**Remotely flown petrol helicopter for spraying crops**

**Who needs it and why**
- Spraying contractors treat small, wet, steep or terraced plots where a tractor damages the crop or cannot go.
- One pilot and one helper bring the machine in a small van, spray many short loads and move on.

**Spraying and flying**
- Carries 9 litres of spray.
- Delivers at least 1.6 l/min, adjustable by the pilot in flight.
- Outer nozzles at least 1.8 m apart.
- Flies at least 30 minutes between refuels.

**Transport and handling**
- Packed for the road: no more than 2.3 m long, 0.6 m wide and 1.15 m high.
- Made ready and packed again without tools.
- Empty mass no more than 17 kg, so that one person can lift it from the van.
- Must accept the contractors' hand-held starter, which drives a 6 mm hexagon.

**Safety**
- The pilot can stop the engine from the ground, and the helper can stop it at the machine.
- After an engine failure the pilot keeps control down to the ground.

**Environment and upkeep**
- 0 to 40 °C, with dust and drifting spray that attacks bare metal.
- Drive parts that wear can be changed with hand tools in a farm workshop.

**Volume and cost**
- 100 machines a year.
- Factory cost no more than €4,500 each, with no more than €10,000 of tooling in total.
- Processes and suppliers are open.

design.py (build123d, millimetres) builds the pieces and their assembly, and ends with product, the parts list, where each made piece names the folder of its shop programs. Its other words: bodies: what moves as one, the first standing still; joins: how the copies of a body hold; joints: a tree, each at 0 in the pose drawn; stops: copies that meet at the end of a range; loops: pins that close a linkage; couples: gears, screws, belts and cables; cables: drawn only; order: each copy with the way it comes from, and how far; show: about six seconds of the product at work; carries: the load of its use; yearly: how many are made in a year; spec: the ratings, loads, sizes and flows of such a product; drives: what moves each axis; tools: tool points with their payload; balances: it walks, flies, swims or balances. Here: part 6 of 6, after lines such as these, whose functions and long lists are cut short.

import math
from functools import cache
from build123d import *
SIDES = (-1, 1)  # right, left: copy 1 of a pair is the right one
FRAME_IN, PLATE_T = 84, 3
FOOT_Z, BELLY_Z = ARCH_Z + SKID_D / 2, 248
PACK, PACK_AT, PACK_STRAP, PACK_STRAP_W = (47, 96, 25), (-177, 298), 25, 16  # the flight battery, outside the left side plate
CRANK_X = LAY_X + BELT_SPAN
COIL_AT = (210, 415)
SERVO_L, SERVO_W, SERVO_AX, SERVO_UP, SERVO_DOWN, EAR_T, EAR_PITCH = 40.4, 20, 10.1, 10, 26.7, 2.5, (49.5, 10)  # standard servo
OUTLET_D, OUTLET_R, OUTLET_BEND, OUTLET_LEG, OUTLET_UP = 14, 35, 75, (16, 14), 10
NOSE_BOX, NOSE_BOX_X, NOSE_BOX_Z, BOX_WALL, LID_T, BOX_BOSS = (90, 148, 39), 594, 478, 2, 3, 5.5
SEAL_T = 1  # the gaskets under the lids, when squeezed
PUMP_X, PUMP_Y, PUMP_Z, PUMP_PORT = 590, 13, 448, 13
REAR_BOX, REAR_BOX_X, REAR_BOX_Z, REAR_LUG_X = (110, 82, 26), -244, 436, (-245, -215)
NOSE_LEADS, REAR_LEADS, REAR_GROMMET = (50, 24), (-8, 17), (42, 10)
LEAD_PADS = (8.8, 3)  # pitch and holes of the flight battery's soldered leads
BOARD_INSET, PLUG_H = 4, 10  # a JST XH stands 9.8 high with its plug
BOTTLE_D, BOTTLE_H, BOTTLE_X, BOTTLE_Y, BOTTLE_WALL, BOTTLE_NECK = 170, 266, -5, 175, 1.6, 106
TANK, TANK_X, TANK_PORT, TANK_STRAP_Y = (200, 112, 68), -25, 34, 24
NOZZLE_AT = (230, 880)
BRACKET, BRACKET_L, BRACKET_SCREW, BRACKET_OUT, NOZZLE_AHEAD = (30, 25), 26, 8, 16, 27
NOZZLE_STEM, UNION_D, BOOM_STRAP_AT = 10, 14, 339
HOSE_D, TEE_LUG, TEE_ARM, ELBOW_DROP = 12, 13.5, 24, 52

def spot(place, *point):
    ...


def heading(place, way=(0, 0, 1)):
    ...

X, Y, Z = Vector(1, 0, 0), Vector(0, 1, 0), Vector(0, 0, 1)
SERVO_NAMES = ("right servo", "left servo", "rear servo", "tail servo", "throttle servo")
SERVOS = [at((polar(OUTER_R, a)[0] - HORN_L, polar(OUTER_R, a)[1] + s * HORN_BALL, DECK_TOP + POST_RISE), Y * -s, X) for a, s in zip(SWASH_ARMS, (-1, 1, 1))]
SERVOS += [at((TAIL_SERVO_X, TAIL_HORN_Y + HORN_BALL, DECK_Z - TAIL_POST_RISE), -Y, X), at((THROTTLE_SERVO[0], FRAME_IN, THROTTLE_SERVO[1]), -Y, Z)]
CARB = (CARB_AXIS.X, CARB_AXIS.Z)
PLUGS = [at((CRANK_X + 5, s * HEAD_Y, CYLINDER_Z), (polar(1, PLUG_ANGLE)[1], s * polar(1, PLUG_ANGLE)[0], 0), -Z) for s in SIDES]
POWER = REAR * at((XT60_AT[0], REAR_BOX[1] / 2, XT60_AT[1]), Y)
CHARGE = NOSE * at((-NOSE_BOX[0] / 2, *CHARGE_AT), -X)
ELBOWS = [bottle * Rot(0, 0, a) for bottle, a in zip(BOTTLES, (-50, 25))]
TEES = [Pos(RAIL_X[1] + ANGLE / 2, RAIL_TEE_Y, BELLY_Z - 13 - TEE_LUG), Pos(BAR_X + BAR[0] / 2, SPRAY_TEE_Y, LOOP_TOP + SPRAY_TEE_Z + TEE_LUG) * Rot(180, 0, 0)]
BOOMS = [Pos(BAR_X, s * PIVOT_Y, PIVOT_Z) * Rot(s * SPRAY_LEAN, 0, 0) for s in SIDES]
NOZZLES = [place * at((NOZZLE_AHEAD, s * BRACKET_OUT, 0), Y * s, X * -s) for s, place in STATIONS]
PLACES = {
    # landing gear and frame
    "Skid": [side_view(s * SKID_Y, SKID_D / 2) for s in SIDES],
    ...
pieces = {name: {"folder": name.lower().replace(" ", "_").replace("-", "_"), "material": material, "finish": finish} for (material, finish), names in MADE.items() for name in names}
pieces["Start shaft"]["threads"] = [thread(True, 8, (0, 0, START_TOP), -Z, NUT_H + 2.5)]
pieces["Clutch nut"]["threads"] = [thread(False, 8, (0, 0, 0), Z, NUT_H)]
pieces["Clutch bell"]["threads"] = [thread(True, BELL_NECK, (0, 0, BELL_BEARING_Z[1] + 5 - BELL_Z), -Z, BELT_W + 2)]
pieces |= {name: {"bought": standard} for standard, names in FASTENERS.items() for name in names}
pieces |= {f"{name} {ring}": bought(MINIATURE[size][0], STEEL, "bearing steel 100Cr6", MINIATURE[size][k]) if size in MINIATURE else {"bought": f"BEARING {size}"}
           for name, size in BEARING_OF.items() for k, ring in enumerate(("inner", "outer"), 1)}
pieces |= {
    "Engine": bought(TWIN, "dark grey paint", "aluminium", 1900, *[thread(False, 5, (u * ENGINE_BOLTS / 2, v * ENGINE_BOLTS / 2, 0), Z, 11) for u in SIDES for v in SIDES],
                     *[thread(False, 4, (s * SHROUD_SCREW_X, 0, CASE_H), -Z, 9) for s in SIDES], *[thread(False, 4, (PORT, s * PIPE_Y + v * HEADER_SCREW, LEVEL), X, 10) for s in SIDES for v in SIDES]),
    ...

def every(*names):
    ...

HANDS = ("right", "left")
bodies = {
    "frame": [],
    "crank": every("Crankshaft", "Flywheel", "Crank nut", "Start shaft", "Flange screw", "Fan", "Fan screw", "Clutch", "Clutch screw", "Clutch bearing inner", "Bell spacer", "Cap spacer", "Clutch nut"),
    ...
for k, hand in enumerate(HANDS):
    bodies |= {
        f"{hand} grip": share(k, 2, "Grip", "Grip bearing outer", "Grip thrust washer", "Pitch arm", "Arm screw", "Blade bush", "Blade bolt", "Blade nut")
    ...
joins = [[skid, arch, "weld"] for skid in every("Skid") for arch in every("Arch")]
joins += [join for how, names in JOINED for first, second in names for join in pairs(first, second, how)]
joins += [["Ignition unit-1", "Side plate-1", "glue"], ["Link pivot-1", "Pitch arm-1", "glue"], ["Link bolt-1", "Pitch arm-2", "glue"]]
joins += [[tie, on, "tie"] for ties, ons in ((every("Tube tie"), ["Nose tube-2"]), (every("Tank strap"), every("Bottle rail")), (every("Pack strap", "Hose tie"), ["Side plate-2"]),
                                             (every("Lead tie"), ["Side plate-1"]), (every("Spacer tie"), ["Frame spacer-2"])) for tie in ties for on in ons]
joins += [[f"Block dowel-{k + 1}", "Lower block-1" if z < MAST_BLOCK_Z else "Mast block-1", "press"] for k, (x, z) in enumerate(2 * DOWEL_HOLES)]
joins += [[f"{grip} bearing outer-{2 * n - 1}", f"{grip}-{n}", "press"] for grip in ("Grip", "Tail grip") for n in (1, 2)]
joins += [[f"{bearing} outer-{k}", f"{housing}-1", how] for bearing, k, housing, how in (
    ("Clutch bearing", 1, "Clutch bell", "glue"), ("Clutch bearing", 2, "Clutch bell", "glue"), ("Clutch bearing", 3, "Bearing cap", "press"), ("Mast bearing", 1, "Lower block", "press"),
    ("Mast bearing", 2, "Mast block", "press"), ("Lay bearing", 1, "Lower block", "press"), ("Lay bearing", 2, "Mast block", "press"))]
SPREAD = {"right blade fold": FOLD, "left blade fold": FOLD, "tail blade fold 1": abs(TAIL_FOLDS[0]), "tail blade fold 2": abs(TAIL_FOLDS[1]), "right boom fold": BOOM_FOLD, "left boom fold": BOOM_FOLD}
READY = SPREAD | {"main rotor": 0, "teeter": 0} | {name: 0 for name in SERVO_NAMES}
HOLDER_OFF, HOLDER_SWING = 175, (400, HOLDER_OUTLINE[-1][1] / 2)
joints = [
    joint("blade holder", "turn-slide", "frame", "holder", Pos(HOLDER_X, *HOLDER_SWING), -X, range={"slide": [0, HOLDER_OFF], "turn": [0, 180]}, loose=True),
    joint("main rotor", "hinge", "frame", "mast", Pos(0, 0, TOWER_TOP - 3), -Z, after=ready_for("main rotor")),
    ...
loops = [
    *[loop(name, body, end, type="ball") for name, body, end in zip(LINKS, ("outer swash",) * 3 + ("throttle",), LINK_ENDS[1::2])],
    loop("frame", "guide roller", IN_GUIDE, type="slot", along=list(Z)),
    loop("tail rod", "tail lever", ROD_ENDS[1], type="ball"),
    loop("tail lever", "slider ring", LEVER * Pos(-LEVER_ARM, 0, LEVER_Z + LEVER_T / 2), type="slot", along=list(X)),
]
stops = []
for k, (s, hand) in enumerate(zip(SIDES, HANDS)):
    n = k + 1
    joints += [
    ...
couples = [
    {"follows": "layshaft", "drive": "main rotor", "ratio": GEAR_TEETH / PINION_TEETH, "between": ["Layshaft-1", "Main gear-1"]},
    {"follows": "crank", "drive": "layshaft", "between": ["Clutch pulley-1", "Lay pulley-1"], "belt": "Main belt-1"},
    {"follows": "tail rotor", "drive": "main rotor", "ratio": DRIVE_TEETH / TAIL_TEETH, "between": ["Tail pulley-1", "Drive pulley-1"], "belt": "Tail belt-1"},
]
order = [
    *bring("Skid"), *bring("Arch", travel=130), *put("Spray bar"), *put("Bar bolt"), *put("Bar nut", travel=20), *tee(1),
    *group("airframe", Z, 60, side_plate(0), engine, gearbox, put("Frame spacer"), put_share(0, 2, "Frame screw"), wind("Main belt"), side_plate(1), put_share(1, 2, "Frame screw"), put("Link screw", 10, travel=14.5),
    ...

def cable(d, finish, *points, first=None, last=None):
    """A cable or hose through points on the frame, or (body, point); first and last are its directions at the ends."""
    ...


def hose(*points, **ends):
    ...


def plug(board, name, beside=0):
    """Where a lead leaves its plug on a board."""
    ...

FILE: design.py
def bus_lead(name, lane, *points, last=None, d=1.5):
    """From a socket on the bus board, forward under the lid and out through the box's slot."""
    start, front = plug("Bus board", name), REAR_BOX_X + REAR_BOX[0] / 2
    return cable(d, BLACK_LEAD, start, start + (2, 0, 3), (front - 5, lane, REAR_BOX_Z + REAR_LEADS[1] + 1), (front + 3, lane, REAR_BOX_Z + REAR_LEADS[1]), *points, first=Z, last=last)


RED_LEAD, BLACK_LEAD = "#e02a1c rubber", "black rubber"
TANK_PIPES = Vector(TANK_X + TANK[0] / 2 + 16, 0, BELLY_Z + TANK_PORT)
LEAD_Y = 1.5 - FRAME_IN
FORWARD_RUN = [(-178, -34, 452), (-164, -62, 442), (-150, -79, 434), (-136, LEAD_Y, 433), (-90, LEAD_Y, 433), (-30, LEAD_Y, 433), (22, LEAD_Y, 433), (52, LEAD_Y, 445), (80, LEAD_Y, 454), (125, LEAD_Y, 454), (150, LEAD_Y, 454),
               (190, -74, 448)]  # tied along the top of the right side plate, far from the header
COIL_RUNS = [[(COIL_AT[0] + 14, -96, 374), (226, -96, 362), (236, -96, 354), (250, -95, 360), (260, -84, 368), (257, -66, 374), (249, -34, 377), (238, -24, 366), (215, -55, 320), (190, -73, 292), (92, -73, 290)],
             [(COIL_AT[0] - 14, 96, 374), (201, 108, 362), (222, 112, 370), (228, 94, 390), (232, 70, 386), (244, 40, 378), (243, 5, 375), (238, -20, 360), (218, -52, 318), (190, -70, 287), (92, -70, 284)]]

# The leads of servos, receiver, stabiliser, sensor, voltmeter and ignition have supply, return and signal cores; each lead is drawn as one
# Supply rails
#   7.4 V, 16 A peak: flight battery > XT60 plug, outside the rear box, which is the flight controls' on-off and frees the pack for charging > soldered leads > bus board.
#     Each branch has its own fuse: 3 A, slow, for each of five servos (3 A at stall), 1 A for both receivers and the stabiliser, 2 A for the ignition.
#     The pack lasts 65 minutes at the 3.7 A of a flight, the petrol 40, and the receiver sends its voltage to the pilot.
#     The stabiliser's lead carries its supply, the receiver's serial line, the five servo pulses, and the ignition unit's tacho signal for the governor.
#   7.4 V, 1 A: bus board > ignition switch (the hand stop) > MOSFET (the radio stop: a controller reads a receiver channel's pulse, and opens when it is short or missing;
#     it also opens on the stop pulse of the helper's receiver, but not when that pulse is missing, and then stays open until the ignition switch is turned off)
#     > ignition unit > two coils > plug caps. The crank's Hall sensor goes to the ignition unit, whose lead brings the tacho signal back.
#   11.1 V, 2.3 A, 6 A at stall: pump battery > pump board, 7 A fuse > pump switch > pump, with a MOSFET in its return. The voltmeter hangs on the switched side;
#     the pump's pulse comes from the receiver through the bus board. The battery's balance lead goes to the charging socket.
cables = [
    hose(spot(ELBOWS[0], 0, 12, -ELBOW_DROP), spot(ELBOWS[0], 0, TEE_ARM, -ELBOW_DROP), spot(TEES[0], 10, -TEE_ARM - 3, 0), spot(TEES[0], 10, -12, 0), last=Y),
    hose(spot(ELBOWS[1], 0, 12, -ELBOW_DROP), spot(ELBOWS[1], 0, TEE_ARM + 10, -ELBOW_DROP), (50, 50, 205), spot(TEES[0], 10, TEE_ARM + 8, 0), spot(TEES[0], 10, 12, 0), last=-Y),
    hose(spot(TEES[0], 22, 0, 0), spot(TEES[0], 40, 0, 0), (125, -62, 226.5), (172, -58, 208), (205, -28, 180), (215, 50, 170), (232, 95, 215), (252, 97, 280), (256, 97, 345), (272, 97, 398), (335, 97, 440),
         (440, 97, 440), (560, 97, 432), (630, 97, 424), (672, 62, 414), (690, 22, 426), (672, 1, 445), (PUMP_X + 56, PUMP_Y - PUMP_PORT, PUMP_Z), last=-X),
    hose((PUMP_X + 56, PUMP_Y + PUMP_PORT, PUMP_Z), (668, 33, 441), (668, 72, 426), (628, 108, 428), (560, 110, 432), (440, 110, 441), (335, 110, 441), (272, 110, 398), (256, 110, 345), (252, 110, 280), (248, 104, 212),
         (247, 66, 168), (236, 4, 146), spot(TEES[1], 37, 0, 0), spot(TEES[1], 22, 0, 0), first=X, last=-X),
    cable(4, "#d8c23c plastic", TANK_PIPES, (102, -8, 286), (109, -30, 293), (124, -42, 297), (150, -46, 297), (182, -44, 306), (CARB[0] - 6, -25, CARB[1] + 8), first=X, last=Y),
    cable(4, RED_LEAD, TANK_PIPES - Y * 8, (98, -20, 277), (98, -44, 262), (88, -62, 243), (74, -86, 240), (68, -120, 240), (66, -160, 230), (58, -176, 203), (36, -178, 180),
          (6, -178, 188), first=X),  # the tank's filler, which ends in a plug under the right bottle
    cable(4, "#d8c23c plastic", TANK_PIPES + Y * 8, (101, 20, 287), (97, 44, 302), (84, 64, 312), (66, 70, 296), (62, 70, 268), (62, 70, 236), first=X),  # its vent, looped up and led out under the frame
    bus_lead("right servo", -20, (-175, -19, 468), (-160, -22, 479), (-120, -29, 478), (-80, -42, 481), (-60, -68, 490), spot(SERVOS[0], SERVO_AX - SERVO_L, 0, -23), last=X),
    bus_lead("left servo", 2, (-175, 8, 468), (-160, 22, 479), (-125, 48, 479), (-90, 57, 480), (-60, 70, 490), spot(SERVOS[1], SERVO_AX - SERVO_L, 0, -23), last=X),
    bus_lead("rear servo", -2, (-175, 3, 468), (-160, 17, 479), (-120, 38, 486), spot(SERVOS[2], SERVO_AX - SERVO_L, 0, -23), last=X),
    bus_lead("tail servo", 7, (-180, 18, 455), (-178, 50, 452), (-172, 76, 450), spot(SERVOS[3], SERVO_AX - SERVO_L, 0, -23), last=X),
    bus_lead("stabiliser", -8, (-176, -8, 466), (-164, -8, 481), (-143, -8, 483), last=X, d=2),
    bus_lead("throttle servo", -16, *FORWARD_RUN, (222, -58, 410), (246, -34, 381), (249, -10, 378), (247, 20, 378), (238, 62, 380), (229, 88, 383), (238, 104, 360), (243, 114, 310), (236, 110, 286),
             spot(SERVOS[4], SERVO_AX - SERVO_L, 0, -23), last=Z),
    bus_lead("pump pulse out", -12, *[(x, y, z + 1.6) for x, y, z in FORWARD_RUN], (228, -30, 438), (238, 50, 438), (265, 78, 448), (300, 87, 455), (400, 87, 455), (490, 87, 455), (526, 70, 482), (540, 54, 502),
             (NOSE_BOX_X - NOSE_BOX[0] / 2 + 3, 52, NOSE_BOX_Z + 25), plug("Pump board", "pump pulse in") + (-2, 6, 8), plug("Pump board", "pump pulse in"), last=-Z),
    bus_lead("ignition", -23, *[(x, y + 1.6, z + 0.8) for x, y, z in FORWARD_RUN], (220, -60, 412), (238, -40, 380), (234, -31, 364), (212, -58, 322), (188, -74, 298), (92, -77, 296), last=-X),
    cable(1.5, BLACK_LEAD, (92, -68, 294), (106, -58, 292), (118, -34, 304), (CRANK_X - 19, -19, 310), first=X),  # Hall sensor
    *[cable(2, colour, *[Vector(point) + beside for point in run], first=-Z, last=-X) for run in COIL_RUNS for colour, beside in ((RED_LEAD, (0, 0, 0)), (BLACK_LEAD, (0, 1.6, 1.6)))],
    *[cable(4, BLACK_LEAD, spot(cap, 20, 0, 28), (177, s * 101, 309), (196, s * 100, 312), (208, s * 98, 345), (COIL_AT[0], s * 98, 375), first=-Z, last=Z) for s, cap in zip(SIDES, PLUGS)],
    cable(1.5, BLACK_LEAD, plug("Bus board", "receiver"), plug("Bus board", "receiver") + (-4, 1, 3), (-275, -16, 458), (-282, -14, REAR_BOX_Z + BOX_WALL + 10), first=Z, last=-Z),
    cable(1.5, BLACK_LEAD, plug("Bus board", "stop receiver"), plug("Bus board", "stop receiver") + (-3, 4, 3), spot(PLACES["Stop receiver"][0], 3, -4, 20), spot(PLACES["Stop receiver"][0], 0, 0, 16), first=Z, last=-Z),
    cable(3, BLACK_LEAD, spot(CHARGE, 0, 0, -9), (568, -45, 493), (586, -38, 490), (NOSE_BOX_X + 5, -34, 490), first=X, last=X),  # the pump battery's balance lead
    cable(1.5, BLACK_LEAD, plug("Pump board", "voltmeter"), plug("Pump board", "voltmeter") + (3, -8, 7), (578, -27, 502), (582, -33, NOSE_BOX_Z + NOSE_BOX[2] + SEAL_T - 9), first=Z, last=Z),
]
for s, colour in zip(SIDES, (BLACK_LEAD, RED_LEAD)):
    switch, pack, rocker, pump = (plug(*socket, 2 * s) for socket in (("Bus board", "ignition switch"), ("Pump board", "pump battery"), ("Pump board", "pump switch"), ("Pump board", "pump")))
    pad, pole = plug("Bus board", "flight battery", s * LEAD_PADS[0] / 2) - Z * PLUG_H, PACK_AT[0] + 3 * s
    cables += [
        cable(3, colour, pad, pad + (0, 1, 6), spot(POWER, 3.6 * s, 0, -18) + Z * 2, spot(POWER, 3.6 * s, 0, -12), first=Z, last=Y),
        cable(3, colour, spot(POWER, 3.6 * s, 0, 16), spot(POWER, 3.6 * s, 0, 34), (pole - 30, 98, 425), (pole - 6, 100, 380), (pole, 100, PACK_AT[1] + PACK[1] / 2), first=Y, last=-Z),
        cable(1.5, colour, switch, switch + (-4, 2, 3), (-270, 12 + 3.5 * s, 458), spot(PLACES["Ignition switch"][0], 3.5 * s, 0, -20) + (0, 0, 2.4), first=Z),
        cable(2, colour, pack, pack + (5, 2 * s, 13), (600, pack.Y + 2 * s, 511), (612, pack.Y + 2 * s, NOSE_BOX_Z + BOX_WALL + 24), first=Z),
        cable(2, colour, rocker, rocker + (1, -9, 7), (590 + 3 * s, -36, 499), spot(PLACES["Pump switch"][0], 3.5 * s, 0, -21), first=Z, last=-Y),
        cable(2, colour, pump, pump + (-5, 2 + 1.5 * s, 7), (NOSE_BOX_X - NOSE_BOX[0] / 2, 49 + 1.5 * s, NOSE_BOX_Z + 22.5), (534, 44 + 2 * s, 492), (527, 34 + 2 * s, 470), (534, 19 + 6 * s, 451),
              (PUMP_X - 42, PUMP_Y + 8 * s, PUMP_Z), first=Z, last=X),
    ]
for k, (s, hand) in enumerate(zip(SIDES, HANDS)):
    on_boom = lambda z, out=0: (f"{hand} boom", spot(BOOMS[k], NOZZLE_AHEAD, s * out, z))
    # The feed bends round the boom's pivot, so that it is long enough for the lowered boom too
    cables += [hose(spot(TEES[1], 10, -s * 12, 0), spot(TEES[1], 10, -s * 45, 0), (174, s * 140, 114), on_boom(25, 12), on_boom(105), on_boom(NOZZLE_AT[0] - 30), last=heading(BOOMS[k])),
               hose(on_boom(NOZZLE_AT[0] + 30), on_boom(BOOM_STRAP_AT), on_boom(NOZZLE_AT[1] - 30))]

FLIGHT = [(-12, 12, 12, 10, 15, 0.5), (-4, 4, 16, 20, 10, -1), (-14, -2, 6, -20, 10, 1), (6, -6, -6, 0, -15, -0.5)]
ROTOR_RPM = 1450  # 10,900 rpm at the crank, 6,330 at the tail
flows = [{"of": "water", "bar": 3, "in": list(spot(NOZZLES[1], 0, 0, -16)), "out": list(spot(NOZZLES[1], 0, 0, 68)), "bore": 1},
         {"of": "exhaust gas", "bar": 0.2, "in": list(spot(PLACES["Pipe cone"][0], 0, 0, 2)), "out": list(spot(PLACES["Pipe outlet"][0], 0, 0, OUTLET_LEG[0])), "bore": 10}]

product = {
    "name": "Petrol crop-spraying helicopter",
    "yearly": 100,
    "pieces": pieces,
    "bodies": bodies,
    "joins": joins,
    "joints": joints,
    "loops": loops,
    "stops": stops,
    "couples": couples,
    # 4.6 kW is 30 N m at the mast
    "drives": [{"joint": "main rotor", "by": ["Engine-1", "Crankshaft-1"], "rated": 26, "peak": 30, "speed": 6 * ROTOR_RPM},
               *[{"joint": name, "by": [f"Servo-{k + 1}", f"Servo output-{k + 1}"], "rated": 1.1, "peak": 3.2, "speed": 460} for k, name in enumerate(SERVO_NAMES)]],
    "tools": [{"on": bottle, "at": [BOTTLE_X, s * BOTTLE_Y, BELLY_Z + 100], "payload_kg": 4.5} for s, bottle in zip(SIDES, every("Bottle"))],
    "balances": True,
    "cables": cables,
    "order": order,
    "carries": [{"on": every("Bottle"), "newtons": 90}],
    "show": [{"move": {"blade holder.slide": HOLDER_OFF}, "seconds": 0.4},
             {"move": READY | {name: 0 for name in SPREAD if "blade" in name} | {"blade holder.turn": 180}, "seconds": 1},
             {"move": READY, "seconds": 1},
             *[{"move": {"main rotor": 360 * (k + 1), **dict(zip((*SERVO_NAMES, "teeter"), sticks))}, "seconds": 1, "steady": True} for k, sticks in enumerate(FLIGHT)]],
    "spec": {"grams": 13500, "volts": 11.1, "flows": flows},
}
